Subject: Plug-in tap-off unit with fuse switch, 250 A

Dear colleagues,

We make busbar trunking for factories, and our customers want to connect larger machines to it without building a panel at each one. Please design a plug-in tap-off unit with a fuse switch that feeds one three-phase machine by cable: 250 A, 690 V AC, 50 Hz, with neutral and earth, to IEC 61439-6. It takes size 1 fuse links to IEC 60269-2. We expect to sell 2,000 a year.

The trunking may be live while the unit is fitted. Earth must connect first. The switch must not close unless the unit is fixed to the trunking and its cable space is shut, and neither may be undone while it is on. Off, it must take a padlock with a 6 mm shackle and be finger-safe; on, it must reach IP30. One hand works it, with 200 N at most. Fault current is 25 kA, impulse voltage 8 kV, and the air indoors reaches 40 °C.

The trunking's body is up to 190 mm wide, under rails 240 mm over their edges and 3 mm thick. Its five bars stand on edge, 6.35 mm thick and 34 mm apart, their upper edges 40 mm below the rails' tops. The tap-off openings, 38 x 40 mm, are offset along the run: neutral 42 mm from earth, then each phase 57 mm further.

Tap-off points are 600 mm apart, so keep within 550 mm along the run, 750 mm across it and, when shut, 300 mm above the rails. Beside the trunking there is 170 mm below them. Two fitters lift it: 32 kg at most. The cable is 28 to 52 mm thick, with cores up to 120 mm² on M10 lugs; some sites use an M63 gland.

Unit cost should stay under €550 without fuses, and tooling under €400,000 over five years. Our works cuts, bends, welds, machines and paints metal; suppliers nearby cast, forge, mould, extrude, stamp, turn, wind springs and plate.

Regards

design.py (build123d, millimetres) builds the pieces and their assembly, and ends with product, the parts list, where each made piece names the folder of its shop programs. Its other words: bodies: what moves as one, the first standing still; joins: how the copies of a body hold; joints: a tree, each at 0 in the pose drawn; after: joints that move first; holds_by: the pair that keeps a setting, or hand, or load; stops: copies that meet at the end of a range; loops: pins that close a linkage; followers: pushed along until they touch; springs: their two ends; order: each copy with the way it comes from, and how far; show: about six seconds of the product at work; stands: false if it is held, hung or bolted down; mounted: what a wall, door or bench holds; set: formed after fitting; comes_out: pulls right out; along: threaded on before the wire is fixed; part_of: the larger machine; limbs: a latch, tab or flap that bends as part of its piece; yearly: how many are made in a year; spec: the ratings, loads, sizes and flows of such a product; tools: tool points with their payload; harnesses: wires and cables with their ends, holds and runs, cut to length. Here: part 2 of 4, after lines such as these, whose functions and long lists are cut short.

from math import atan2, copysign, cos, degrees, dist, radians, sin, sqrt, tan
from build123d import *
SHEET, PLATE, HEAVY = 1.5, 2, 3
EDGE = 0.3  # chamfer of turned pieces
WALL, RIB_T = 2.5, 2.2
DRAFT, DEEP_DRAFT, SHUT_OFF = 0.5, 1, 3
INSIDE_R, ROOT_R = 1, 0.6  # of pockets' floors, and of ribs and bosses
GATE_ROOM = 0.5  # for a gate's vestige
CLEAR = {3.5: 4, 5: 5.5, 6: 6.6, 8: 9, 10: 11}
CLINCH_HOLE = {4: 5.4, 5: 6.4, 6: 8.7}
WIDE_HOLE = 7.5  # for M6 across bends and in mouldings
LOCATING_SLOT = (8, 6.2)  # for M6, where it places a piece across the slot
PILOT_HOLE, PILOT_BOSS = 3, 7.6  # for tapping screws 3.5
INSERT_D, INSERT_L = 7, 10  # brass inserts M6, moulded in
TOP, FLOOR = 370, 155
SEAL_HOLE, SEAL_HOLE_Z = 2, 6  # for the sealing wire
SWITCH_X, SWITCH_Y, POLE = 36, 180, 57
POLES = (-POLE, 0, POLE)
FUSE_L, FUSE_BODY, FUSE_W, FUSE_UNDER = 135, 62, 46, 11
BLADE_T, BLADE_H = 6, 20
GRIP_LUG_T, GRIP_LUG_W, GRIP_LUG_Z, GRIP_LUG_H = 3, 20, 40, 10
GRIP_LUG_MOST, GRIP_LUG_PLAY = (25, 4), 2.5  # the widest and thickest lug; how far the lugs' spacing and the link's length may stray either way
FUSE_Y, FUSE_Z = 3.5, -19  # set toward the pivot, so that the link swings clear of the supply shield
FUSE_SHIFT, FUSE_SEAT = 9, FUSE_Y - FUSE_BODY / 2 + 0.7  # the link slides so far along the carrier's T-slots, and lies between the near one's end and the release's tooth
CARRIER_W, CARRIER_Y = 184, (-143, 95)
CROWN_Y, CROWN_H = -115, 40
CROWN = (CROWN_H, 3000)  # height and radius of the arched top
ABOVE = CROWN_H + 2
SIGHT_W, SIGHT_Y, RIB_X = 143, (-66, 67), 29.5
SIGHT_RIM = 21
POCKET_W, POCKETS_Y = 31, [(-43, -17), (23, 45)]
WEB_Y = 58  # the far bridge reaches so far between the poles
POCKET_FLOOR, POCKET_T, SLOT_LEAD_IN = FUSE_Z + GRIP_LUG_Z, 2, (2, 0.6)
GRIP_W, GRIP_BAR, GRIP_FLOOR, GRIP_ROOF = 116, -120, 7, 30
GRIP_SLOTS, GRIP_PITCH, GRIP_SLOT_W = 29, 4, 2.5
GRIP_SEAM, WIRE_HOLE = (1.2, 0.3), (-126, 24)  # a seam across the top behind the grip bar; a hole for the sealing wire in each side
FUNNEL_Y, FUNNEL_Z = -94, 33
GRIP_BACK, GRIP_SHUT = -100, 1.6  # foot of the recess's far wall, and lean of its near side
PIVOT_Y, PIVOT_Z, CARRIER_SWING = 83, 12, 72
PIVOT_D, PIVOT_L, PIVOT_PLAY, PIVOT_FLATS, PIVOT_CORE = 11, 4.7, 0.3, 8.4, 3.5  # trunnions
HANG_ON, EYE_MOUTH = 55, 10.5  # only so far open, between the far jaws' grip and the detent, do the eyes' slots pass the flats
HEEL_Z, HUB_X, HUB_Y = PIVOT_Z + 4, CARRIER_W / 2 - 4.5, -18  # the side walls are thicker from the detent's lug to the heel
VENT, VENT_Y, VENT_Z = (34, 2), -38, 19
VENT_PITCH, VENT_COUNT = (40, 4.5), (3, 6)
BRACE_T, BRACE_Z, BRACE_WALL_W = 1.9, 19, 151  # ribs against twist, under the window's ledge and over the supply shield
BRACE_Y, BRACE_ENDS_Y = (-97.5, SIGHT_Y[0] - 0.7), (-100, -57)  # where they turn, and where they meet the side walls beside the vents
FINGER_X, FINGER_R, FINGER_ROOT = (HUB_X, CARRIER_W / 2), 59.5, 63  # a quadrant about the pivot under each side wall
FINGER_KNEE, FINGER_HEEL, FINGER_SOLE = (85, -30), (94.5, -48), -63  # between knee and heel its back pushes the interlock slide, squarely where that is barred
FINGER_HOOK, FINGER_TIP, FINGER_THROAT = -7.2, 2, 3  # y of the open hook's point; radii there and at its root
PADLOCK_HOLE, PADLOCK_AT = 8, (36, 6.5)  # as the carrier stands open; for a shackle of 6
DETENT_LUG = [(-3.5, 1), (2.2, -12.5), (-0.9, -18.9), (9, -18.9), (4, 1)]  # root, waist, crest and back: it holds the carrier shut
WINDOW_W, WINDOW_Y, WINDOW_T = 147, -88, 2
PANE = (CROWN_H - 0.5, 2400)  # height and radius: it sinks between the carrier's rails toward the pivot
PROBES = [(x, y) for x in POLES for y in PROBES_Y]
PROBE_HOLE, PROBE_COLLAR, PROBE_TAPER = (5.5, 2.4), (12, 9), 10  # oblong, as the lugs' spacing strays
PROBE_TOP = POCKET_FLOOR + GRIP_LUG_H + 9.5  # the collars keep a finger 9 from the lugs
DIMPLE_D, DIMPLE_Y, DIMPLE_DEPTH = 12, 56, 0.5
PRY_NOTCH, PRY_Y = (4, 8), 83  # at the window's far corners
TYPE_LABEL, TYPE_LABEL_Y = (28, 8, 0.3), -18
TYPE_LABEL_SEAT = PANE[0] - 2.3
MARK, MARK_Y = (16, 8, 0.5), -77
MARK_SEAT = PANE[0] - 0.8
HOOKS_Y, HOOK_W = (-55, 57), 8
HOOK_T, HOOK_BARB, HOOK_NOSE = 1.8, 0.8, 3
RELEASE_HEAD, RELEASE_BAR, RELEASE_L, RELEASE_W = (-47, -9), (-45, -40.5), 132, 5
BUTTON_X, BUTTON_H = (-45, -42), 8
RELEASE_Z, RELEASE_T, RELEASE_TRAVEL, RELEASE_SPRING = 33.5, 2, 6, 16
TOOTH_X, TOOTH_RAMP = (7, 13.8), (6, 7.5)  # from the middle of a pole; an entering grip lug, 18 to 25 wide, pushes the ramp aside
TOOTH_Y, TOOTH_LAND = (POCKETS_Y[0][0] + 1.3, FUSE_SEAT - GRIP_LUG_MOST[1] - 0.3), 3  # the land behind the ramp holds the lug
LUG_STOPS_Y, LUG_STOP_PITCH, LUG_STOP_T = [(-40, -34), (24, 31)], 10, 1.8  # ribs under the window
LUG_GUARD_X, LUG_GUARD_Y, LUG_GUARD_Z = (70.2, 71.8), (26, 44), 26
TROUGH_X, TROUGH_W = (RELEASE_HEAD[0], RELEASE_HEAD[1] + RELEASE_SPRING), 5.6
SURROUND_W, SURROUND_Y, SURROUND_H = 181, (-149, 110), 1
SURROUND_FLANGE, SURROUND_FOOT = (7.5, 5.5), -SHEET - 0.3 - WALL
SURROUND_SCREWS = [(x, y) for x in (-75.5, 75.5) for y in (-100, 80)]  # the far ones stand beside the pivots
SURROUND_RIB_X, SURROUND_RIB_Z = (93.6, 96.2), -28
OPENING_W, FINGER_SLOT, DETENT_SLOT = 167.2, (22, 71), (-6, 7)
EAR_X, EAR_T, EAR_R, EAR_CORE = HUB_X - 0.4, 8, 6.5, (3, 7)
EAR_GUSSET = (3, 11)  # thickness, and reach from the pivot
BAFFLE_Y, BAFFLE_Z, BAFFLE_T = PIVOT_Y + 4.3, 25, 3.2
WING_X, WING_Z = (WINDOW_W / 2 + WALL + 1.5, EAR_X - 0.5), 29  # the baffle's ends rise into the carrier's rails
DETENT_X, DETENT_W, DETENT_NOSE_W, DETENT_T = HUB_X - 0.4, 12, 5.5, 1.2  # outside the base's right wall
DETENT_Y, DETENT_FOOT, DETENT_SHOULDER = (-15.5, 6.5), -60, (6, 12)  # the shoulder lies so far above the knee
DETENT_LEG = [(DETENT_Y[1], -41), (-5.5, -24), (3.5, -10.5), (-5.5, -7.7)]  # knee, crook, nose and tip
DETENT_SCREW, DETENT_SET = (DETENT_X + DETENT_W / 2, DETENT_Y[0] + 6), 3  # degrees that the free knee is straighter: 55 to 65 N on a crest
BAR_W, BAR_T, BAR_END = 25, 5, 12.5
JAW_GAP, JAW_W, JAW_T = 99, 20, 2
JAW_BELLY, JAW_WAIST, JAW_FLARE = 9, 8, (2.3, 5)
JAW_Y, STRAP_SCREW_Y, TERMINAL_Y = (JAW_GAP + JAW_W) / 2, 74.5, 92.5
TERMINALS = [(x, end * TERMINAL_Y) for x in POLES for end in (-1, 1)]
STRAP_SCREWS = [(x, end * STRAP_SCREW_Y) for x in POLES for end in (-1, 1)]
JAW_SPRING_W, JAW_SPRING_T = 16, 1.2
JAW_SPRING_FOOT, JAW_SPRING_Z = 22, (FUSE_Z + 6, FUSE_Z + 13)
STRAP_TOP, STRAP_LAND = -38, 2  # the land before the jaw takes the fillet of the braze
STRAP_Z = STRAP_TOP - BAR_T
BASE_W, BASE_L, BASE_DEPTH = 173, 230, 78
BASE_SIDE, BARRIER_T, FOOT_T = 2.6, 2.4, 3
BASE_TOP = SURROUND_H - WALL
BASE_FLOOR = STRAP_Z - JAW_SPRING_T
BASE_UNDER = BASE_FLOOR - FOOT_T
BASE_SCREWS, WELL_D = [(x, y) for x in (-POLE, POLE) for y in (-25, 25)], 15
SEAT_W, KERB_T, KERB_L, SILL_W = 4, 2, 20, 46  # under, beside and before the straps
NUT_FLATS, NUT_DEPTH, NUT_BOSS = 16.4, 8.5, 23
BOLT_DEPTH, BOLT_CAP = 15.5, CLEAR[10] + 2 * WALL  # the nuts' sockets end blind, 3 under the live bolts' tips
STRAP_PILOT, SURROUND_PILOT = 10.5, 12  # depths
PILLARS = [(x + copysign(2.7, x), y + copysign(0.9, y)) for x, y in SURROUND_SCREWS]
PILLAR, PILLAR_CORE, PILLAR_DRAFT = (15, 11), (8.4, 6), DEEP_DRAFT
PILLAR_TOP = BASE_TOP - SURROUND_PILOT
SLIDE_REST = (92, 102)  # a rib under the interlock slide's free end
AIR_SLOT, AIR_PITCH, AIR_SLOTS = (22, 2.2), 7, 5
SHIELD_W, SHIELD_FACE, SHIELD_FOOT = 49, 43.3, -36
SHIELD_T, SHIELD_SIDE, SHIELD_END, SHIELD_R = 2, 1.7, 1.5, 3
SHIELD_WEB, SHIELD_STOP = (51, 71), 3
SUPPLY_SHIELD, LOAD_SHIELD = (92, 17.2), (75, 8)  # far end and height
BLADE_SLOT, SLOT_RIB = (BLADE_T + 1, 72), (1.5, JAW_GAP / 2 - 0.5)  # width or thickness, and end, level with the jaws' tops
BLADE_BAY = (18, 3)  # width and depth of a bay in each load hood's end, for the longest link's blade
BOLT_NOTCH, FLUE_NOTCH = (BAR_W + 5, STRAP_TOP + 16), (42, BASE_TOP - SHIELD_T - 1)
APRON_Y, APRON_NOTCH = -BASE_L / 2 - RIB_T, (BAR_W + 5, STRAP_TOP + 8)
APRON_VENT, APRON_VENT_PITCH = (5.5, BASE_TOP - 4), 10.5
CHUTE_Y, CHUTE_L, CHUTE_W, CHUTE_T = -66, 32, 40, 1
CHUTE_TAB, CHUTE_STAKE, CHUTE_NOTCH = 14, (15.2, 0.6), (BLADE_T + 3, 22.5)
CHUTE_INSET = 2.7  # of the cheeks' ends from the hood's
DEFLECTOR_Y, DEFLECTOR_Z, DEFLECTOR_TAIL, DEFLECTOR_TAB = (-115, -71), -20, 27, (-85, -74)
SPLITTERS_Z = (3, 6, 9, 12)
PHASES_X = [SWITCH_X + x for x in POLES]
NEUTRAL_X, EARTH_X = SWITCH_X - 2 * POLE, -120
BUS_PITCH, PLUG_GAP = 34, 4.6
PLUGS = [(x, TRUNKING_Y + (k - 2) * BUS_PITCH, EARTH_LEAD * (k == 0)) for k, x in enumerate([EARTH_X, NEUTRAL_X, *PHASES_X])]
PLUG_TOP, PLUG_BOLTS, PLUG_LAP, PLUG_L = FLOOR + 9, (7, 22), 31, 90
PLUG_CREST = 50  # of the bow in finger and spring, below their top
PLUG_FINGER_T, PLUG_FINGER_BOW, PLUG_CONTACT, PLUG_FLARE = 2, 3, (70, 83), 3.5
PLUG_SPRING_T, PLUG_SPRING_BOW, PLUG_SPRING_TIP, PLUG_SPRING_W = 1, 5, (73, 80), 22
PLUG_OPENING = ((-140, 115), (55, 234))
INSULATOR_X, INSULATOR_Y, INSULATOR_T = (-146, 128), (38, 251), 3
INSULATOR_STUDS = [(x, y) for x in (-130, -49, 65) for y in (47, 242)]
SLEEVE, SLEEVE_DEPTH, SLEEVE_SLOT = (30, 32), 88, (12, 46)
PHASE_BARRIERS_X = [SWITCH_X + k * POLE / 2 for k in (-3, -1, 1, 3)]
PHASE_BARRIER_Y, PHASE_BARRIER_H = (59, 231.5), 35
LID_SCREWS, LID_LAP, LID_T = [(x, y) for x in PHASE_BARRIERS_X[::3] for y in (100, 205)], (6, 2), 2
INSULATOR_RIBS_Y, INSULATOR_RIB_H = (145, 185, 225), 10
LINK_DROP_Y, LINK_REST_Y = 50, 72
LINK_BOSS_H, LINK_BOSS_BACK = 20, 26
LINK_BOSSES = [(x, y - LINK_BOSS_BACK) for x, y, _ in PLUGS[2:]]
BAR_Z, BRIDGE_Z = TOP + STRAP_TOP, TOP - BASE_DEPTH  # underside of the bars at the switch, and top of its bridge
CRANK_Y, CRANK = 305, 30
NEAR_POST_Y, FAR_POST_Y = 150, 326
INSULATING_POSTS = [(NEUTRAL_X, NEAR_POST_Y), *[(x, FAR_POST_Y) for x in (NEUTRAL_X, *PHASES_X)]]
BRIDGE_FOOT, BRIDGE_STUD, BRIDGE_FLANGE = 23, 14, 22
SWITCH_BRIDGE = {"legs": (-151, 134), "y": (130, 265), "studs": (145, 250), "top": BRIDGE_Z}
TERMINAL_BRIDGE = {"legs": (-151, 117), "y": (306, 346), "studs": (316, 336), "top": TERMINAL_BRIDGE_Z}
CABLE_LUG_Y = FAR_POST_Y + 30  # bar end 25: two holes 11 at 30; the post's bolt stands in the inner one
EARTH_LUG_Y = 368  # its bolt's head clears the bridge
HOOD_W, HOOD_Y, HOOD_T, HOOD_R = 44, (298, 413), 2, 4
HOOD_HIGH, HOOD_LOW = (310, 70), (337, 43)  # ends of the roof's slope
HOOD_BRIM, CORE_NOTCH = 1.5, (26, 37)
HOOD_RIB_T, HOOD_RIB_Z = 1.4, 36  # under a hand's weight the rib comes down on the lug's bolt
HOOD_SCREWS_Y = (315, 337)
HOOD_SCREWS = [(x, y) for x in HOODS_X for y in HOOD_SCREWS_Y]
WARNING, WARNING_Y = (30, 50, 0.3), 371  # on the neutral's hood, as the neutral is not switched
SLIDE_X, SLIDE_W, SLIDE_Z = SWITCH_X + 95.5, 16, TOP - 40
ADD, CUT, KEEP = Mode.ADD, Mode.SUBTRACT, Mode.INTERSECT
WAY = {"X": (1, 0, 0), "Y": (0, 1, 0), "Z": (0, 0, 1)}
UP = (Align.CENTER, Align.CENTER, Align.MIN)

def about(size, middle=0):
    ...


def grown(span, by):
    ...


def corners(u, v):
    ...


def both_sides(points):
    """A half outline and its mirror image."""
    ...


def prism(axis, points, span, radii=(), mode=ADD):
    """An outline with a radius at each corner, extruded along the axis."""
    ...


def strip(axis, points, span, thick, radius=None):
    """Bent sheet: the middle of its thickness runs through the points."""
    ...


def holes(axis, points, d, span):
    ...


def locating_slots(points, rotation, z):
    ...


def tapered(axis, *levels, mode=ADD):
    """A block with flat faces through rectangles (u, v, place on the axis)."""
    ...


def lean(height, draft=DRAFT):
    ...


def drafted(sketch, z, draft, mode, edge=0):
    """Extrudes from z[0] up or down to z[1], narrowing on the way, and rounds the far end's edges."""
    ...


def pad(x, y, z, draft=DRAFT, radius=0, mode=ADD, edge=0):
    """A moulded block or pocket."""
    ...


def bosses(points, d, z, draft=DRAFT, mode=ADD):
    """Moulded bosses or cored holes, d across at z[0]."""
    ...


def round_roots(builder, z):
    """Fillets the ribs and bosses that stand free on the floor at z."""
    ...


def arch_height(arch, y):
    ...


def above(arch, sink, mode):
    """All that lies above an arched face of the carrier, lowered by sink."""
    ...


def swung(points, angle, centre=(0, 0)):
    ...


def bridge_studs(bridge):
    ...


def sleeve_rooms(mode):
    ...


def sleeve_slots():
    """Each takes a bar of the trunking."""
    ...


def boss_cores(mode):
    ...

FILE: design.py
def make_plug_insulator():
    """z = 0 on the housing's floor; a slotted sleeve guards each pair of fingers"""
    walls, outer = (INSULATOR_T, PHASE_BARRIER_H), PHASE_BARRIERS_X[::3]
    with BuildPart() as insulator:
        pad(INSULATOR_X, INSULATOR_Y, (0, INSULATOR_T), DEEP_DRAFT, 5)

        # A cell for each phase, with a boss for its link and a notch in which that rests; bosses for the lid; stiffening ribs
        for x in PHASE_BARRIERS_X:
            pad(about(RIB_T, x), grown(PHASE_BARRIER_Y, RIB_T / 2), walls)
        for y in (LINK_REST_Y, PHASE_BARRIER_Y[1]):
            pad(outer, about(RIB_T, y), walls)
        for y in INSULATOR_RIBS_Y:
            pad((PLUG_OPENING[0][0], outer[0]), about(RIB_T, y), (INSULATOR_T, INSULATOR_RIB_H))
        bosses(LINK_BOSSES, 2 * INSERT_D, (INSULATOR_T, LINK_BOSS_H))
        bosses(LID_SCREWS, PILOT_BOSS + 2 * lean(PHASE_BARRIER_H), walls)
        round_roots(insulator, INSULATOR_T)
        for x in PHASES_X:
            pad(about(BAR_W + 3, x), about(2 * RIB_T, LINK_REST_Y), (PHASE_BARRIER_H, LINK_BOSS_H), mode=CUT)
        bosses(LID_SCREWS, PILOT_HOLE, (PHASE_BARRIER_H, PHASE_BARRIER_H - SURROUND_PILOT), mode=CUT)

        # Sleeves
        for x, y, lead in PLUGS:
            pad(about(SLEEVE[0] + 2 * WALL, x), about(SLEEVE[1] + 2 * WALL, y), (0, -SLEEVE_DEPTH - lead), DEEP_DRAFT, 3 + WALL, edge=WALL)
        round_roots(insulator, 0)
        sleeve_rooms(CUT)
        sleeve_slots()

        holes("Z", LINK_BOSSES, INSERT_D, (LINK_BOSS_H - INSERT_L, LINK_BOSS_H))
        boss_cores(CUT)
        locating_slots(INSULATOR_STUDS[::2], 0, (0, INSULATOR_T))
        holes("Z", INSULATOR_STUDS[1::2], WIDE_HOLE, (0, INSULATOR_T))
    return insulator.part


def make_plug_lid():
    """Shuts the phase cells, where the plug's bare joints stay live with the switch open"""
    with BuildPart() as lid:
        prism("Z", corners(grown(PHASE_BARRIERS_X[::3], LID_LAP[0]), grown((LINK_REST_Y, PHASE_BARRIER_Y[1]), LID_LAP[1])), (0, LID_T), [3] * 4)
        holes("Z", LID_SCREWS, CLEAR[3.5] + 0.5, (0, LID_T))
    return lid.part


def make_plug_finger():
    """y = 0 is the middle of the bar, z = 0 the finger's top"""
    root, tip = (BAR_T + PLUG_FINGER_T) / 2, (PLUG_GAP + PLUG_FINGER_T) / 2
    bow = [(root, -PLUG_LAP - 1.5 * PLUG_FINGER_T), (root + PLUG_FINGER_BOW, -PLUG_CREST)]
    with BuildPart() as finger:
        strip("X", [(root, 0), *bow, *[(tip, -z) for z in PLUG_CONTACT], (tip + PLUG_FLARE, -PLUG_L)], about(BAR_W), PLUG_FINGER_T)
        holes("Y", [(0, -z) for z in PLUG_BOLTS], CLEAR[6], (0, 2 * root))
    return finger.part


def make_plug_spring():
    """A leaf that backs the finger and gives the contact force"""
    root, tip = [(gap + PLUG_SPRING_T) / 2 + PLUG_FINGER_T for gap in (BAR_T, PLUG_GAP)]
    bow = [(root, -PLUG_LAP), (root + PLUG_SPRING_BOW, -PLUG_CREST)]
    with BuildPart() as spring:
        strip("X", [(root, 0), *bow, *[(tip, -z) for z in PLUG_SPRING_TIP]], about(PLUG_SPRING_W), PLUG_SPRING_T, 4 * PLUG_SPRING_T)
        holes("Y", [(0, -z) for z in PLUG_BOLTS], CLEAR[6], (0, 2 * root))
    return spring.part


def from_plug(plug, route, fixings):
    """A bar's route (y, z), rising from between a pair of fingers, and its holes (axis, y, z, d)."""
    _, y, lead = plug
    return [(y, PLUG_TOP - lead - PLUG_LAP), (y, route[0][1]), *route], [*[("Y", y, PLUG_TOP - lead - z, CLEAR[6]) for z in PLUG_BOLTS], *[("Z", *hole) for hole in fixings]]


def phase_link(phase):
    """Along the insulator, up the near end, and back to the switch."""
    plug, terminal = PLUGS[1 + phase], SWITCH_Y - TERMINAL_Y
    low, high = FLOOR + SHEET + LINK_BOSS_H + BAR_T / 2, BAR_Z + BAR_T / 2
    route = [(LINK_DROP_Y, low), (LINK_DROP_Y, high), (terminal + BAR_END, high)]
    return from_plug(plug, route, [(plug[1] - LINK_BOSS_BACK, low, LOCATING_SLOT[1]), (terminal, high, CLEAR[10])])


def to_lug(high, fixing=CLEAR[10], lug=CABLE_LUG_Y):
    """Down the crank, over the terminal bridge, and on to the cable lug's M10 bolt."""
    low = high - CRANK
    route = [(CRANK_Y, high), (CRANK_Y, low), (lug + BAR_END, low)]
    return route, [(FAR_POST_Y, low, fixing), (lug, low, CLEAR[10])]


def through_bar(plug, underside, fixing, *end):
    """Neutral and earth run from the plug past the switch."""
    high = underside + BAR_T / 2
    route, fixings = to_lug(high, *end)
    return from_plug(plug, route, [(NEAR_POST_Y, high, fixing), *fixings])


def load_bar():
    high, terminal = BAR_Z + BAR_T / 2, SWITCH_Y + TERMINAL_Y
    route, fixings = to_lug(high)
    return [(terminal - BAR_END, high), *route], [("Z", *hole) for hole in [(terminal, high, CLEAR[10]), *fixings]]


EARTH_BAR, NEUTRAL_BAR = through_bar(PLUGS[0], BRIDGE_Z, WIDE_HOLE, WIDE_HOLE, EARTH_LUG_Y), through_bar(PLUGS[1], BAR_Z, CLEAR[8])


def bent_bar(route, fixings):
    with BuildPart() as bar:
        strip("X", route, about(BAR_W), BAR_T)
        for axis, y, z, d in fixings:
            along_bar, middle = (z, y) if axis == "Y" else (y, z)
            holes(axis, [(0, along_bar)], d, about(BAR_T, middle))
    return bar.part


def make_phase_link_l1():
    return bent_bar(*phase_link(1))


def make_phase_link_l2():
    return bent_bar(*phase_link(2))


def make_phase_link_l3():
    return bent_bar(*phase_link(3))


def make_neutral_bar():
    return bent_bar(*NEUTRAL_BAR)


def make_earth_bar():
    return bent_bar(*EARTH_BAR)


def make_load_bar():
    return bent_bar(*load_bar())


def hat(bridge):
    """Two legs with feet; a flange down each side stiffens the top, which lies at z = 0"""
    (left, right), top, foot = bridge["legs"], -HEAVY / 2, FLOOR + SHEET + HEAVY / 2 - bridge["top"]
    strip("Y", [(left - BRIDGE_FOOT, foot), (left, foot), (left, top), (right, top), (right, foot), (right + BRIDGE_FOOT, foot)], bridge["y"], HEAVY)
    near, far = grown(bridge["y"], 1.5 * HEAVY)
    strip("X", [(near, -BRIDGE_FLANGE), (near, top), (far, top), (far, -BRIDGE_FLANGE)], grown(bridge["legs"], -1.5 * HEAVY), HEAVY)
    holes("Z", bridge_studs(bridge)[:2], WIDE_HOLE, about(HEAVY, foot))
    locating_slots(bridge_studs(bridge)[2:], 90, about(HEAVY, foot))


def make_switch_bridge():
    with BuildPart() as bridge:
        hat(SWITCH_BRIDGE)
        holes("Z", [(EARTH_X, NEAR_POST_Y), *[(SWITCH_X + x, SWITCH_Y + y) for x, y in BASE_SCREWS]], CLINCH_HOLE[6], (-HEAVY, 0))
        holes("Z", INSULATING_POSTS[:1], CLEAR[8], (-HEAVY, 0))
    return bridge.part


def make_terminal_bridge():
    with BuildPart() as bridge:
        hat(TERMINAL_BRIDGE)
        holes("Z", [(EARTH_X, FAR_POST_Y)], CLINCH_HOLE[6], (-HEAVY, 0))
        holes("Z", INSULATING_POSTS[1:], CLEAR[8], (-HEAVY, 0))
        holes("Z", HOOD_SCREWS, CLINCH_HOLE[5], (-HEAVY, 0))
    return bridge.part


def terminal_hood(wall):
    """The outside of a hood or, less its wall, the room in it; the end toward the switch is open."""
    near, far, mitre = HOOD_Y[0], HOOD_Y[1] - wall, wall * tan(radians(22.5))
    high, low = [(y - mitre, z - wall) for y, z in (HOOD_HIGH, HOOD_LOW)]
    mouth = near + lean(high[1], SHUT_OFF)
    outline = [(near, 0), (far, 0), (far - lean(low[1], DEEP_DRAFT), low[1]), low, high, (mouth, high[1])]
    with BuildPart() as hood:
        prism("X", outline, about(POLE), [0, 0, 2 * HOOD_R - wall, HOOD_R + wall, 2 * HOOD_R - wall])
        pad(about(HOOD_W - 2 * wall), grown(HOOD_Y, HOOD_R), (0, HOOD_HIGH[1] + 1), DEEP_DRAFT, mode=KEEP)
        fillet([e for e in hood.edges() if abs(e.center().X) > 1 and e.center().Y > mouth and e.center().Z > 1], HOOD_R - wall)
    return hood.part


def hood_notches(mode):
    """Through the brim for the bar, and through the far wall for a core of the cable."""
    pad(about(HOOD_W - 2 * HOOD_T), about(2 * HOOD_T, HOOD_Y[0]), (0, HOOD_T + INSIDE_R), SHUT_OFF, mode=mode)
    pad(about(CORE_NOTCH[0]), about(4 * HOOD_R, HOOD_Y[1]), (0, CORE_NOTCH[1]), SHUT_OFF, mode=mode, edge=HOOD_T)


def make_terminal_cover():
    """Two hoods on a brim, z = 0 under it: they part the phases and guard the bars from above"""
    with BuildPart() as cover:
        pad(about(POLE + HOOD_W + 2 * HOOD_BRIM), grown(HOOD_Y, HOOD_BRIM), (0, HOOD_T), DEEP_DRAFT, INSIDE_R)
        with GridLocations(POLE, 0, 2, 1):
            add(terminal_hood(0))
        round_roots(cover, HOOD_T)
        with GridLocations(POLE, 0, 2, 1):
            add(terminal_hood(HOOD_T), mode=CUT)
            hood_notches(CUT)
            pad(about(HOOD_W - 2 * HOOD_T - 0.5), about(HOOD_RIB_T, CABLE_LUG_Y), (HOOD_LOW[1] - HOOD_T + 0.5, HOOD_RIB_Z), DEEP_DRAFT)
        holes("Z", [(0, y) for y in HOOD_SCREWS_Y], CLEAR[5], (0, HOOD_T))
    return cover.part


# Fuse switch

def pillar_cores(by, mode):
    with Locations(*PILLARS):
        pad(*[about(size + 2 * by) for size in PILLAR_CORE], (BASE_UNDER, PILLAR_TOP - WALL + by), PILLAR_DRAFT, 2, mode)


def make_switch_base():
    """Three pole chambers on a hollow foot"""
    side, barrier = BASE_W / 2 - BASE_SIDE, (POLE + BARRIER_T) / 2
    chambers = [(-side, -barrier), about(POLE - BARRIER_T), (barrier, side)]
    sockets = [(TERMINALS, NUT_BOSS, NUT_DEPTH), (STRAP_SCREWS, PILOT_BOSS, STRAP_PILOT)]
    with BuildPart() as base:
        for z in (BASE_TOP, -BASE_DEPTH):
            pad(about(BASE_W), about(BASE_L), (BASE_UNDER, z), radius=2)
        for x in chambers:
            pad(x, about(BASE_L + 2 * WALL), (BASE_TOP, BASE_FLOOR), mode=CUT, edge=INSIDE_R)
            pad(x, about(BASE_L - 2 * WALL), (-BASE_DEPTH, BASE_UNDER), radius=1.8, mode=CUT, edge=INSIDE_R)

        # Under the floor: blind sockets for the terminal nuts and strap screws, and wells for the fixing screws
        for points, d, depth in sockets:
            bosses(points, d, (BASE_UNDER, STRAP_Z - depth - WALL))
        bosses(TERMINALS, BOLT_CAP, (STRAP_Z - NUT_DEPTH - WALL, STRAP_Z - BOLT_DEPTH - WALL))
        bosses(BASE_SCREWS, WELL_D + 2 * WALL, (BASE_UNDER, -BASE_DEPTH))
        round_roots(base, BASE_UNDER)
        bosses(BASE_SCREWS, WELL_D, (BASE_FLOOR, FOOT_T - BASE_DEPTH), mode=CUT)
        holes("Z", BASE_SCREWS[:2], WIDE_HOLE, (-BASE_DEPTH, FOOT_T - BASE_DEPTH))
        locating_slots(BASE_SCREWS[2:], 90, (-BASE_DEPTH, FOOT_T - BASE_DEPTH))

        # Notches for the shields' webs, and the slide's rest
        for end in (-1, 1):
            pad(about(BASE_W + 2 * WALL), [end * y for y in grown(SHIELD_WEB, 0.15)], (BASE_TOP, BASE_TOP - SHIELD_T), mode=CUT)
        pad((side + 1, SLIDE_REST[0]), about(WALL, SLIDE_REST[1]), (BASE_UNDER, SLIDE_Z - TOP - 0.5))

        # A ledge over whose edge the detent spring bends, and under it a ribbed boss for the spring's foot
        (x, y), edge, hang = DETENT_SCREW, DETENT_Y[1] - DETENT_T / 2, (BASE_UNDER, DETENT_FOOT)
        pad((side + 1, DETENT_X + DETENT_W), (DETENT_Y[0], edge), (BASE_UNDER, BASE_FLOOR), SHUT_OFF)
        bosses([DETENT_SCREW], PILOT_BOSS, hang)
        pad(about(RIB_T, x), (y, edge - 4 * DETENT_T), hang)
        pad((side + 1, x), about(RIB_T, y), hang)
        bosses([DETENT_SCREW], PILOT_HOLE, hang[::-1], mode=CUT)

        # Seats of the contacts beside the jaw springs, sills under the shields' faces, and kerbs on both sides of the straps
        with GridLocations(POLE, 2 * JAW_Y, 3, 2), GridLocations(0, JAW_SPRING_W + SEAT_W + 0.4, 1, 2):
            pad(about(BAR_W), about(SEAT_W), (BASE_FLOOR, STRAP_Z))
        with GridLocations(POLE, 2 * SHIELD_FACE + KERB_T, 3, 2):
            pad(about(SILL_W), about(KERB_T), (BASE_FLOOR, SHIELD_FOOT - 0.3))
        with Locations(*TERMINALS), GridLocations(BAR_W + KERB_T + 0.6, 0, 2, 1):
            pad(about(KERB_T), about(KERB_L), (BASE_FLOOR, STRAP_TOP - 1))
        for points, d, _ in sockets:
            bosses(points, d, (BASE_FLOOR, STRAP_Z))
        with BuildSketch(Plane.XY.offset(STRAP_Z)) as nuts:
            with Locations(*TERMINALS):
                RegularPolygon(NUT_FLATS / 2, 6, major_radius=False)
        drafted(nuts.sketch, (STRAP_Z, STRAP_Z - NUT_DEPTH), DRAFT, CUT)
        bosses(TERMINALS, CLEAR[10], (STRAP_Z - NUT_DEPTH, STRAP_Z - BOLT_DEPTH), mode=CUT)
        bosses(STRAP_SCREWS, PILOT_HOLE, (STRAP_Z, STRAP_Z - STRAP_PILOT), mode=CUT)

        # Pillars on the side walls, cored from below, carry ribbed bosses for the surround
        with Locations(*PILLARS):
            pad(*map(about, PILLAR), (BASE_FLOOR, PILLAR_TOP), PILLAR_DRAFT, 2)
        pillar_cores(0, CUT)
        bosses(SURROUND_SCREWS, PILOT_BOSS, (PILLAR_TOP, BASE_TOP))
        for x, y in SURROUND_SCREWS:
            pad((x, copysign(side + 1, x)), about(RIB_T, y), (PILLAR_TOP, BASE_TOP))
        bosses(SURROUND_SCREWS, PILOT_HOLE, (BASE_TOP, PILLAR_TOP), mode=CUT)

        # Air for the fuses
        with BuildSketch(Plane.XY.offset(BASE_UNDER)):
            with GridLocations(POLE, 0, 3, 1), GridLocations(AIR_PITCH, 0, AIR_SLOTS, 1):
                SlotOverall(*AIR_SLOT, rotation=90)
        extrude(amount=FOOT_T, mode=CUT)
    return base.part


def make_terminal_strap():
    with BuildPart() as strap:
        prism("Z", corners(about(BAR_W), (JAW_GAP / 2 - STRAP_LAND, TERMINAL_Y + BAR_END)), (STRAP_Z, STRAP_TOP))
        for y, d in ((STRAP_SCREW_Y, CLEAR[3.5]), (TERMINAL_Y, CLEAR[10])):
            holes("Z", [(0, y)], d, (STRAP_Z, STRAP_TOP))
    return strap.part


def make_fuse_jaw():
    """Lyre contact for a size 1 blade, drawn spread by it; its whole foot is silver-brazed to the strap"""
    grip, foot, top = (BLADE_T + JAW_T) / 2, STRAP_TOP + JAW_T / 2, FUSE_Z + BLADE_H
    leg = [(grip + JAW_FLARE[0], top), (grip, top - JAW_FLARE[1]), (grip, FUSE_Z), (JAW_BELLY, FUSE_Z - JAW_WAIST), (JAW_BELLY, foot)]
    with BuildPart() as jaw:
        strip("Y", both_sides(leg), about(JAW_W, JAW_Y), JAW_T)
    return jaw.part


def make_jaw_spring():
    """Passes under the strap and presses both legs of the jaw"""
    grip = BLADE_T / 2 + JAW_T + JAW_SPRING_T / 2
    leg = [(grip, JAW_SPRING_Z[1]), (grip, JAW_SPRING_Z[0]), (JAW_SPRING_FOOT, STRAP_Z - JAW_SPRING_T / 2)]
    with BuildPart() as spring:
        strip("Y", both_sides(leg), about(JAW_SPRING_W, JAW_Y), JAW_SPRING_T, 5)
    return spring.part


def splitter_blank(proud=CHUTE_STAKE[0] * CHUTE_STAKE[1] / CHUTE_TAB):
    with BuildPart() as blank:
        with BuildSketch():
            RectangleRounded(CHUTE_W, CHUTE_L, 1)
            RectangleRounded(CHUTE_W + 2 * (CHUTE_T + proud), CHUTE_TAB, 0.5)
            with Locations((0, CHUTE_L / 2)):
                SlotOverall(2 * CHUTE_NOTCH[1], CHUTE_NOTCH[0], rotation=90, mode=CUT)
        extrude(amount=CHUTE_T)
    return blank.part


def make_splitter_plate():
    """Its tabs are staked outside the chute's cheeks"""
    spread, proud = CHUTE_STAKE
    with BuildPart() as plate:
        add(splitter_blank(proud))
        with GridLocations(CHUTE_W + 2 * CHUTE_T + proud, 0, 2, 1):
            Box(proud, spread, CHUTE_T, align=UP)
    return plate.part


def make_chute_cheek():
    y = [-u - CHUTE_Y for u in grown((SHIELD_FACE, SUPPLY_SHIELD[0]), -CHUTE_INSET)]
    with BuildPart() as cheek:
        with BuildSketch(Plane.YZ) as outline:
            Polygon(*corners(sorted(y), (BASE_FLOOR, SUPPLY_SHIELD[1] - SHIELD_T - 0.1)), align=None)
            fillet(outline.vertices(), INSIDE_R)
            with Locations(*[(0, z + CHUTE_T / 2) for z in SPLITTERS_Z]):
                Rectangle(CHUTE_TAB + 0.2, CHUTE_T + 0.1, mode=CUT)
            with Locations((sum(DEFLECTOR_TAB) / 2 - CHUTE_Y, DEFLECTOR_Z + CHUTE_T / 2)):
                Rectangle(DEFLECTOR_TAB[1] - DEFLECTOR_TAB[0] + 0.2, CHUTE_T + 0.1, mode=CUT)
        extrude(amount=CHUTE_T / 2, both=True)
    return cheek.part


def make_gas_deflector():
    """Floor of the flue behind a chute: it leads the arc's gas over the supply bolt and out through the apron"""
    shoulder = CHUTE_INSET - SUPPLY_SHIELD[0]
    with BuildPart() as deflector:
        for width, y in ((DEFLECTOR_TAIL, DEFLECTOR_Y), (CHUTE_W - 0.2, (shoulder, DEFLECTOR_Y[1])), (CHUTE_W + 3 * CHUTE_T, DEFLECTOR_TAB)):
            prism("Z", corners(about(width), y), (0, CHUTE_T), [0.5] * 4)
    return deflector.part


def hood_plan(far, bay):
    """Width and far end of a hood, and of its bay if it has one."""
    return [(SHIELD_W, far), *[(BLADE_BAY[0], far + bay)] * bool(bay)]


def hood_room(far, top, bay, mode):
    for width, end in hood_plan(far, bay):
        pad(about(width - 2 * SHIELD_SIDE), grown((SHIELD_FACE, end), -SHIELD_END), (SHIELD_FOOT, top - SHIELD_T), DEEP_DRAFT, 1.8, mode, ROOT_R)


def blade_slot(end, top, mode, wall=0):
    """The slot for a blade or, with a wall, the ribs that line it."""
    level, floor = FUSE_Z + BLADE_H, FUSE_Z - 2
    tapered("Z", *[(about(BLADE_SLOT[0] + 2 * (wall + lean(z - level))), (SHIELD_FACE + 1 if wall else SHIELD_FACE - lean(z - floor, SHUT_OFF), end + lean(z - level, SHUT_OFF)), z)
                   for z in (top - wall, floor - wall)], mode=mode)


def shield(far, top, notch, bay=0):
    """Three hoods, whose narrow, deep slots keep the IEC 60529 finger off the jaws; their web lies in the base's notches"""
    web = BASE_TOP - SHIELD_T
    with BuildPart() as hoods:
        pad(about(BASE_W - 1), SHIELD_WEB, (web, BASE_TOP))
        with GridLocations(POLE, 0, 3, 1):
            for width, end in hood_plan(far, bay):
                pad(about(width), (SHIELD_FACE, end), (web, top), radius=SHIELD_R, edge=WALL)
                pad(about(width), (SHIELD_FACE, end), (web, SHIELD_FOOT), radius=SHIELD_R)
            hood_room(far, top, bay, CUT)
            blade_slot(SLOT_RIB[1], top, ADD, SLOT_RIB[0])
            blade_slot(BLADE_SLOT[1] + bay, top, CUT)
            pad(about(notch[0]), about(4 * SHIELD_T, far), (SHIELD_FOOT, notch[1]), SHUT_OFF, mode=CUT)
        with GridLocations(POLE + BARRIER_T + SHIELD_STOP + 0.2, 0, 2, 1):  # stops against the phase barriers
            pad(about(SHIELD_STOP), about(SHIELD_STOP, sum(SHIELD_WEB) / 2), (web, web - SHIELD_STOP))
    return hoods.part


def make_supply_shield():
    return shield(*SUPPLY_SHIELD, FLUE_NOTCH)


def make_load_shield():
    return shield(*LOAD_SHIELD, BOLT_NOTCH, BLADE_BAY[1])


def surround_rooms(mode):
    """The hollow underside, and the openings for the shields, the carrier's fingers and its lug."""
    under, deck = (SURROUND_FOOT, BASE_TOP), (BASE_TOP, SURROUND_H)
    pad(about(SURROUND_W - 2 * WALL), grown(SURROUND_Y, -WALL), under, DEEP_DRAFT, mode=mode)
    pad(about(BASE_W + 1), about(3 * SURROUND_FLANGE[1], SURROUND_Y[1]), under, SHUT_OFF, mode=mode)
    pad(about(OPENING_W), grown((-SUPPLY_SHIELD[0], LOAD_SHIELD[0]), 0.6), deck, SHUT_OFF, 2, mode)
    with GridLocations(POLE, 0, 3, 1):
        pad(about(BLADE_BAY[0] + 1.2), (0, LOAD_SHIELD[0] + BLADE_BAY[1] + 0.6), deck, SHUT_OFF, 2, mode)
    for side, y in ((-1, FINGER_SLOT), (1, FINGER_SLOT), (1, DETENT_SLOT)):
        pad([side * x for x in grown(FINGER_X, 0.9)], y, (SURROUND_FOOT, SURROUND_H), SHUT_OFF, mode=mode)


def ear_cores(mode):
    with GridLocations(2 * EAR_X - EAR_T, 0, 2, 1):
        pad(about(EAR_CORE[0]), about(EAR_CORE[1], PIVOT_Y), (BASE_TOP, PIVOT_Z - EAR_R), DEEP_DRAFT, INSIDE_R, mode)


def trunnion_core(mode):
    """Blind, so that no wire gets into the shut switch."""
    length = EAR_T + PIVOT_L
    with Locations(Plane.YZ.offset(EAR_X - EAR_T + RIB_T) * Pos(PIVOT_Y, PIVOT_Z)):
        Cone(PIVOT_CORE / 2, PIVOT_CORE / 2 + lean(length, DEEP_DRAFT), length, align=UP, mode=mode)


def pivot_ear():
    """On the right, with its cored trunnion, which has two flats; its gusset stands over the base's wall"""
    x, top, foot = (EAR_X - EAR_T, EAR_X), PIVOT_Z + EAR_R, EAR_R + lean(PIVOT_Z - SURROUND_H)
    gusset = (EAR_X - EAR_GUSSET[0], EAR_X)
    with BuildPart() as ear:
        prism("X", [(PIVOT_Y + y, z) for y, z in both_sides([(foot, SURROUND_H), (EAR_R - lean(EAR_R), top)])], x, [0, EAR_R - 0.5, EAR_R - 0.5])
        prism("X", [(PIVOT_Y - EAR_GUSSET[1], SURROUND_H), (PIVOT_Y - WALL, SURROUND_H), (PIVOT_Y - WALL, PIVOT_Z + WALL)], gusset)
        for start, y in ((x[0], about(4 * EAR_R, PIVOT_Y)), (gusset[0], (PIVOT_Y - EAR_GUSSET[1], PIVOT_Y - foot))):  # draft of the inner faces
            prism("Y", [(start, SURROUND_H), (start + lean(top - SURROUND_H), top), (start, top)], y, mode=CUT)
        with BuildSketch(Plane.YZ.offset(EAR_X)), Locations((PIVOT_Y, PIVOT_Z)):
            Circle(PIVOT_D / 2)
            Rectangle(PIVOT_FLATS, 2 * PIVOT_D, rotation=-HANG_ON, mode=KEEP)
        extrude(amount=PIVOT_L)
        chamfer(ear.faces().sort_by(Axis.X)[-1].edges(), EDGE)
        trunnion_core(CUT)
    return ear.part


def make_switch_surround():
    """Fills the covers' cut-out and carries the carrier's pivots; the carrier stops on it when shut, and hooks under it when open."""
    x, flange, baffle = about(SURROUND_W), SURROUND_FOOT + WALL, (BAFFLE_Y - BAFFLE_T, BAFFLE_Y)
    ear = pivot_ear()
    with BuildPart() as surround:
        pad(*map(grown, (x, SURROUND_Y), SURROUND_FLANGE), (SURROUND_FOOT, flange), DEEP_DRAFT, 4)
        pad(x, SURROUND_Y, (flange, SURROUND_H), DEEP_DRAFT, 1)

        # Ribs that stiffen the sides and bridge the fingers' slots, and a baffle that shuts the carrier's heel to IP30
        for side in (-1, 1):
            pad([side * u for u in SURROUND_RIB_X], SURROUND_Y, (SURROUND_FOOT, SURROUND_RIB_Z))
        pad(about(2 * EAR_X - EAR_T), baffle, (SURROUND_H, BAFFLE_Z))
        for z in (SURROUND_FOOT, flange, SURROUND_H):
            round_roots(surround, z)
        surround_rooms(CUT)

        # An apron, notched for the links and slotted for the chutes' gas, keeps fingers off the always-live supply terminals
        apron = about(RIB_T, APRON_Y)
        pad(about(BASE_W - 2 * BASE_SIDE), apron, (BASE_TOP, BASE_FLOOR))
        fillet([e for e in surround.edges(Select.LAST) if e.center().Z > BASE_TOP - 0.01 and abs(e.center().Y - APRON_Y) < RIB_T], ROOT_R)
        with GridLocations(POLE, 0, 3, 1):
            pad(about(APRON_NOTCH[0]), grown(apron, WALL), (BASE_FLOOR, APRON_NOTCH[1]), SHUT_OFF, mode=CUT, edge=INSIDE_R)
            with GridLocations(APRON_VENT_PITCH, 0, 3, 1):
                pad(about(APRON_VENT[0]), grown(apron, WALL), (APRON_NOTCH[1] - 1, APRON_VENT[1]), mode=CUT, edge=INSIDE_R)

        # The baffle's wings, and the pivots' ears, cored from below
        for side in (-1, 1):
            pad([side * u for u in WING_X], baffle, (SURROUND_H, WING_Z))
            add(ear if side > 0 else ear.mirror(Plane.YZ))
        ear_cores(CUT)
        holes("Z", SURROUND_SCREWS, CLEAR[3.5], (BASE_TOP, SURROUND_H))
    return surround.part


def grip_recess(wall):
    """The funnel and pocket behind the grip bar, or their underside."""
    rim = about(WINDOW_W + 0.6 + wall / 2), (GRIP_BAR - wall, WINDOW_Y - 1 + wall / 2), CROWN_H + 0.2 - wall
    throat = about(GRIP_W + 2 * wall), (GRIP_BAR + 0.2 - wall, FUNNEL_Y + wall), FUNNEL_Z - 0.6 * wall
    floor = about(GRIP_W - 1 + 2 * wall), (GRIP_BAR + GRIP_SHUT - wall, GRIP_BACK + wall), GRIP_FLOOR + 0.3 - wall
    tapered("Z", rim, throat, floor, mode=CUT)


def grip_tunnel(mode):
    """Leads from the near end to the recess, under the ribbed grip bar."""
    mouth, tunnel, slot = CARRIER_Y[0] - 1, (GRIP_FLOOR, GRIP_ROOF), (GRIP_ROOF - 1, CROWN_H - WALL)
    tapered("Y", (about(GRIP_W), tunnel, mouth), (about(GRIP_W - 1), grown(tunnel, -0.3), GRIP_BAR + GRIP_SHUT), mode=mode)
    with GridLocations(GRIP_PITCH, 0, GRIP_SLOTS, 1):
        tapered("Y", (about(GRIP_SLOT_W), slot, mouth), (about(GRIP_SLOT_W - 0.4), grown(slot, -0.3), GRIP_BAR - WALL), mode=mode)


def grip_seam():
    with BuildPart() as seam:
        prism("Z", corners(about(CARRIER_W), about(GRIP_SEAM[0], GRIP_BAR)), (GRIP_ROOF, ABOVE))
        above(CROWN, GRIP_SEAM[1], KEEP)
    return seam.part


def window_seat():
    with BuildPart() as seat:
        pad(about(WINDOW_W + 0.2), (WINDOW_Y - 0.2, CARRIER_Y[1] + 2), (ABOVE, SIGHT_RIM))
        above(PANE, WINDOW_T, KEEP)
    return seat.part


def release_bed():
    """Under the release's bar and stem; the near bridge is sunk to it between the ribs"""
    side, rib, z = SIGHT_W / 2 + 1, about(RIB_T - 0.6, RIB_X), (ABOVE, RELEASE_Z)
    pad((-side, side), grown(RELEASE_BAR, 0.8), z, SHUT_OFF, mode=CUT)
    pad(about(RELEASE_W + RELEASE_TRAVEL + 2, -RIB_X), (MARK_Y, POCKETS_Y[0][0]), z, SHUT_OFF, mode=CUT)
    for bay in ((-POLE, -rib[1]), (-rib[0], rib[0]), (rib[1], POLE)):
        pad(bay, POCKETS_Y[0], z, SHUT_OFF, mode=CUT)

def hub_walls():
    """They lead the load of the finger and the stops to the pivots"""
    taper = lean(ABOVE - SURROUND_H)
    for side in (-1, 1):
        pad((side * (HUB_X - taper), side * CARRIER_W / 2), (HUB_Y, CARRIER_Y[1] + 2), (ABOVE, SURROUND_H), mode=CUT)


def braces():
    """Crossed ribs between the grip and a wall before the sight. The interlock bars one side of the carrier, and they hold the other against twisting shut, up to an estimated 370 N at the grip"""
    wall = CARRIER_W / 2 - 2
    zigzag = [(-wall, BRACE_ENDS_Y[1]), (-RIB_X, BRACE_Y[0]), (RIB_X, BRACE_Y[1]), (wall, BRACE_ENDS_Y[0]), (GRIP_W / 2, BRACE_ENDS_Y[0])]
    pad(about(BRACE_WALL_W), about(BRACE_T, BRACE_Y[1]), (ABOVE, BRACE_Z), mode=CUT)
    for side in (-1, 1):
        run = [Vector(side * x, y) for x, y in zigzag]
        for start, end in zip(run, run[1:]):
            with Locations(Plane(start, x_dir=end - start)):
                pad((0, (end - start).length), about(BRACE_T), (ABOVE, BRACE_Z), mode=CUT)


def carrier_core():
    """The room inside the carrier, open at the heel; what is cut from it hangs from the carrier's roof."""
    inside, deck = about(CARRIER_W - 2 * WALL), POCKET_FLOOR - POCKET_T
    with BuildPart() as bridges:
        pad(about(SIGHT_W + 2), grown(POCKETS_Y[1], POCKET_T), (ABOVE, SIGHT_RIM))
        with GridLocations(POLE, 0, 2, 1):
            pad(about(POLE - POCKET_W), (POCKETS_Y[1][1], WEB_Y), (ABOVE, SIGHT_RIM))
        above(PANE, WINDOW_T + POCKET_T, KEEP)
        pad(about(SIGHT_W + 2), grown(POCKETS_Y[0], POCKET_T), (ABOVE, RELEASE_Z - POCKET_T))
    with BuildPart() as channel:
        pad(about(WINDOW_W + 2 * WALL), (WINDOW_Y - WALL, CARRIER_Y[1]), (ABOVE, SIGHT_RIM))
        above(PANE, WINDOW_T + WALL, KEEP)
    with BuildPart() as core:
        pad(inside, grown(CARRIER_Y, -WALL), (SURROUND_H, ABOVE), DEEP_DRAFT, 2)
        above(CROWN, WALL, CUT)
        fillet(core.faces().sort_by(Axis.Z)[-1].edges(), INSIDE_R)
        pad(inside, (PIVOT_Y, CARRIER_Y[1] + 1), (SURROUND_H, HEEL_Z), DEEP_DRAFT)
        hub_walls()

        # The window's ledge, and the walls of the grip
        add(channel.part, mode=CUT)
        pad(about(SIGHT_W + 2), SIGHT_Y, (SIGHT_RIM, ABOVE))
        grip_recess(WALL)
        pad(about(GRIP_W + 2 * WALL + 0.6), (CARRIER_Y[0], GRIP_BAR), (ABOVE, GRIP_FLOOR + 0.3 - WALL), mode=CUT)
        braces()

        # Rims for the window's hooks, phase ribs, and two bridges with the fuses' pockets
        for side in (-1, 1):
            pad((side * SIGHT_W / 2, side * (WINDOW_W / 2 + 0.6)), grown(SIGHT_Y, 1), (ABOVE, SIGHT_RIM), mode=CUT)
            pad(about(RIB_T, side * RIB_X), grown(SIGHT_Y, 0.5), (ABOVE, SURROUND_H + 2), mode=CUT)
        add(bridges.part, mode=CUT)
        for y in POCKETS_Y:
            with GridLocations(POLE, 0, 3, 1):
                pad(about(POCKET_W + 2 * POCKET_T), grown(y, POCKET_T), (ABOVE, deck), mode=CUT, edge=POCKET_T)

        # Floors under the release's spring and stem
        pad(grown(TROUGH_X, RIB_T), about(TROUGH_W + 2 * RIB_T, MARK_Y), (ABOVE, RELEASE_Z - WALL - POCKET_T), mode=CUT)
        pad(about(RELEASE_W + RELEASE_TRAVEL + 2 + 2 * RIB_T, -RIB_X), (MARK_Y, SIGHT_Y[0] - 0.5), (ABOVE, RELEASE_Z - POCKET_T), mode=CUT)

        # A gap in each near pocket's side, into which the release's tooth gives way
        with GridLocations(POLE, 0, 3, 1):
            pad((GRIP_LUG_MOST[0] / 2, TOOTH_X[1] + RELEASE_TRAVEL + 1.3), grown(TOOTH_Y, 1.3), (deck, RELEASE_Z + RELEASE_T + 1), SHUT_OFF)
    return core.part


def carrier_finger(lug):
    """The right wall's full thickness goes on down. Open, its hook stops under the surround, 61 and more from the pivot, and its point rests on the detent spring;
    a padlock through its hole then keeps the carrier from being shut or unhooked"""
    pivot, depth = (PIVOT_Y, PIVOT_Z), SURROUND_H + BASE_DEPTH
    front, throat = [(PIVOT_Y - sqrt(FINGER_R ** 2 - (PIVOT_Z - z) ** 2), z) for z in (SURROUND_H, SURROUND_FOOT)]
    sole = (FINGER_HEEL[0], FINGER_SOLE)
    throat, point, padlock = swung([throat, (FINGER_HOOK, SURROUND_FOOT), PADLOCK_AT], CARRIER_SWING, pivot)
    with BuildPart() as finger:
        with BuildSketch(Plane.YZ.offset(HUB_X)) as outline:
            with BuildLine():
                Polyline(throat, point, sole, FINGER_HEEL, FINGER_KNEE, (FINGER_ROOT, SURROUND_H), front)
                RadiusArc(front, throat, -FINGER_R)
            make_face()
            for corner in (throat, point, sole, FINGER_HEEL, FINGER_KNEE):
                fillet(outline.vertices().sort_by_distance((*corner, 0))[0], FINGER_TIP if corner == point else FINGER_THROAT)
            with Locations(padlock):
                Circle(PADLOCK_HOLE / 2, mode=CUT)
        extrude(amount=FINGER_X[1] - HUB_X)
        if lug:
            prism("X", DETENT_LUG, FINGER_X, [0, 3 * FINGER_TIP, FINGER_TIP, FINGER_TIP])
        prism("Y", [(HUB_X, SURROUND_H), (HUB_X, SURROUND_H - depth), (HUB_X + lean(depth), SURROUND_H - depth)], SURROUND_Y, mode=CUT)
    return finger.part


def t_slot(x, side, end):
    """A grip lug comes up through its head and slides along its stem; the floor's edge is chamfered for the lug's notches."""
    (reach, drop), floor, (wide, thick) = SLOT_LEAD_IN, (POCKET_FLOOR - POCKET_T, POCKET_FLOOR), GRIP_LUG_MOST
    y = FUSE_Y - FUSE_SHIFT + side * (FUSE_BODY + thick) / 2
    head, stem, (back, mouth) = about(wide + 0.6, x), (BLADE_T + 0.5) / 2, about(thick + GRIP_LUG_PLAY + 0.2, y)
    prism("X", [(back, floor[0]), (mouth + reach, floor[0]), (mouth, floor[0] + drop), (mouth, floor[1] - drop), (mouth + reach, floor[1]), (back, floor[1])], head, mode=CUT)
    flank = [(stem + drop, y), (stem + drop, mouth), (stem, mouth + reach), (stem, end)]
    prism("Z", [(x + u, v) for u, v in both_sides(flank)], floor, mode=CUT)


def make_fuse_carrier():
    fingers = [carrier_finger(lug=True), carrier_finger(lug=False).mirror(Plane.YZ)]
    with BuildPart() as carrier:
        pad(about(CARRIER_W), CARRIER_Y, (SURROUND_H, ABOVE), DEEP_DRAFT, 2)
        above(CROWN, 0, CUT)
        fillet(carrier.faces().sort_by(Axis.Z)[-1].edges(), 1)
        add(carrier_core(), mode=CUT)
        add(window_seat(), mode=CUT)
        add(grip_seam(), mode=CUT)
        grip_recess(0)
        grip_tunnel(CUT)

        # Pockets with T-slots for the fuses' grip lugs
        with GridLocations(POLE, 0, 3, 1):
            for y in POCKETS_Y:
                pad(about(POCKET_W), y, (ABOVE, POCKET_FLOOR), radius=INSIDE_R, mode=CUT, edge=ROOT_R)
        for x in POLES:
            t_slot(x, -1, FUSE_SEAT)
            t_slot(x, 1, FUSE_SEAT + FUSE_BODY + GRIP_LUG_PLAY + GRIP_LUG_MOST[1] + 0.2)

        # Bed of the release and trough for its spring
        release_bed()
        pad(grown(TROUGH_X, 0.1), about(TROUGH_W, MARK_Y), (ABOVE, RELEASE_Z - WALL), mode=CUT)

        # Slotted eyes and rounded heels at the pivot; side vents
        with BuildSketch(Plane.YZ.offset(-2 * WALL)) as openings:
            Polygon(*corners((PIVOT_Y, CARRIER_Y[1] + 1), (0, HEEL_Z)), align=None)
            with Locations((PIVOT_Y, PIVOT_Z)):
                Circle(PIVOT_Z - SURROUND_H - 0.2, mode=CUT)
                Circle((PIVOT_D + PIVOT_PLAY) / 2)
                slot = (PIVOT_FLATS + PIVOT_PLAY) / 2
                Polygon(*both_sides([(EYE_MOUTH / 2, -PIVOT_Z), (slot, -EAR_R), (slot, 0)]), align=None)
            with Locations((VENT_Y, VENT_Z)), GridLocations(*VENT_PITCH, *VENT_COUNT):
                Rectangle(*VENT)
            with Locations(WIRE_HOLE):
                Circle(SEAL_HOLE / 2)
        through_wall = extrude(openings.sketch, 4 * WALL, mode=Mode.PRIVATE)
        with GridLocations(CARRIER_W - WALL, 0, 2, 1):
            add(through_wall, mode=CUT)
        add(fingers)
    return carrier.part


def make_detent_spring():
    """Its nose snaps in behind the carrier's lug or hook, and holds 3 N m: shut against 1.2 of slide spring and empty carrier,
    open against 1.5 of the loaded one, in any mounting"""
    foot, edge, nose = DETENT_FOOT - DETENT_T / 2, DETENT_X + DETENT_W, DETENT_X + DETENT_NOSE_W
    knee, way = Vector(0, *DETENT_LEG[0]), (Vector(0, *DETENT_LEG[1]) - Vector(0, *DETENT_LEG[0])).normalized()
    with BuildPart() as spring:
        strip("X", [*[(y, foot) for y in DETENT_Y], *DETENT_LEG], (DETENT_X, edge), DETENT_T, 4 * DETENT_T)
        with BuildSketch(Plane(knee, WAY["X"], Vector(WAY["X"]).cross(way))):  # it narrows to pass the surround's rib
            Polygon((edge, DETENT_SHOULDER[0]), (edge, -DETENT_FOOT), (nose, -DETENT_FOOT), (nose, DETENT_SHOULDER[1]), align=None)
        extrude(amount=-DETENT_FOOT, both=True, mode=CUT)
        holes("Z", [DETENT_SCREW], CLEAR[3.5] - 0.3, about(DETENT_T, foot))
    return spring.part


def make_window():
    leg, tip = SIGHT_W / 2 - 0.1, SIGHT_RIM - HOOK_NOSE
    hook = [(leg, ABOVE), (leg, SIGHT_RIM), (leg + HOOK_BARB, SIGHT_RIM), (leg + HOOK_BARB, SIGHT_RIM - 1),
            (leg - 0.1, tip), (leg - HOOK_T + 0.3, tip), (leg - HOOK_T, ABOVE)]
    with BuildPart() as window:
        pad(about(WINDOW_W - 0.2), grown((WINDOW_Y, CARRIER_Y[1]), -GATE_ROOM), (SIGHT_RIM, ABOVE), radius=1)
        above(PANE, WINDOW_T, KEEP)
        for side in (-1, 1):
            for y in HOOKS_Y:  # snap hooks
                prism("Y", [(side * x, z) for x, z in hook], about(HOOK_W, y))
        above(PANE, 0, CUT)

        # Collared test holes, dimples, notches to prise it out by, the slot of the release's button, and the seats of marking plate and label
        for x, y in PROBES:
            face = arch_height(PANE, y)
            for size, z, draft, mode in ((PROBE_COLLAR, (face - WINDOW_T / 2, PROBE_TOP), PROBE_TAPER, ADD), (PROBE_HOLE, (PROBE_TOP, face - WALL), DRAFT, CUT)):
                with BuildSketch(Plane.XY.offset(z[0])) as oblong, Locations((x, y)):
                    SlotOverall(*size, rotation=90)
                drafted(oblong.sketch, z, draft, mode)
        face = arch_height(PANE, DIMPLE_Y)
        bosses([(x, DIMPLE_Y) for x in POLES], DIMPLE_D, (face + DIMPLE_DEPTH, face - DIMPLE_DEPTH), 60, CUT)
        for x in about(WINDOW_W):
            prism("Z", corners(about(2 * PRY_NOTCH[0], x), about(PRY_NOTCH[1], PRY_Y)), (SIGHT_RIM, ABOVE), [1] * 4, CUT)
        prism("Z", corners((BUTTON_X[0] - 0.5, BUTTON_X[1] + RELEASE_TRAVEL), about(RELEASE_W, MARK_Y)), (SIGHT_RIM, ABOVE), [0.4] * 4, CUT)
        for size, y, z in ((MARK, MARK_Y, MARK_SEAT), (TYPE_LABEL, TYPE_LABEL_Y, TYPE_LABEL_SEAT)):
            prism("Z", corners(about(size[0] + 0.4), about(size[1] + 0.4, y)), (z, ABOVE), [1] * 4, CUT)

        # Ribs stop an entering fuse's grip lugs level with the T-slots
        for y in LUG_STOPS_Y:
            with GridLocations(POLE, 0, 3, 1), GridLocations(LUG_STOP_PITCH, 0, 2, 1):
                pad(about(LUG_STOP_T), y, (arch_height(PANE, y[0]) - WINDOW_T + 0.1, POCKET_FLOOR + GRIP_LUG_H + 0.3))

        # Guards lengthen the way from the outer far lugs to the window's edges
        for side in (-1, 1):
            pad([side * x for x in LUG_GUARD_X], LUG_GUARD_Y, (arch_height(PANE, LUG_GUARD_Y[0]) - WINDOW_T + 0.1, LUG_GUARD_Z))
    return window.part


def film(size):
    with BuildPart() as label:
        with BuildSketch():
            RectangleRounded(*size[:2], 1)
        extrude(amount=size[2])
    return label.part


def make_marking_plate():
    return film(MARK)


def make_type_label():
    return film(TYPE_LABEL)


def make_warning_label():
    return film(WARNING)
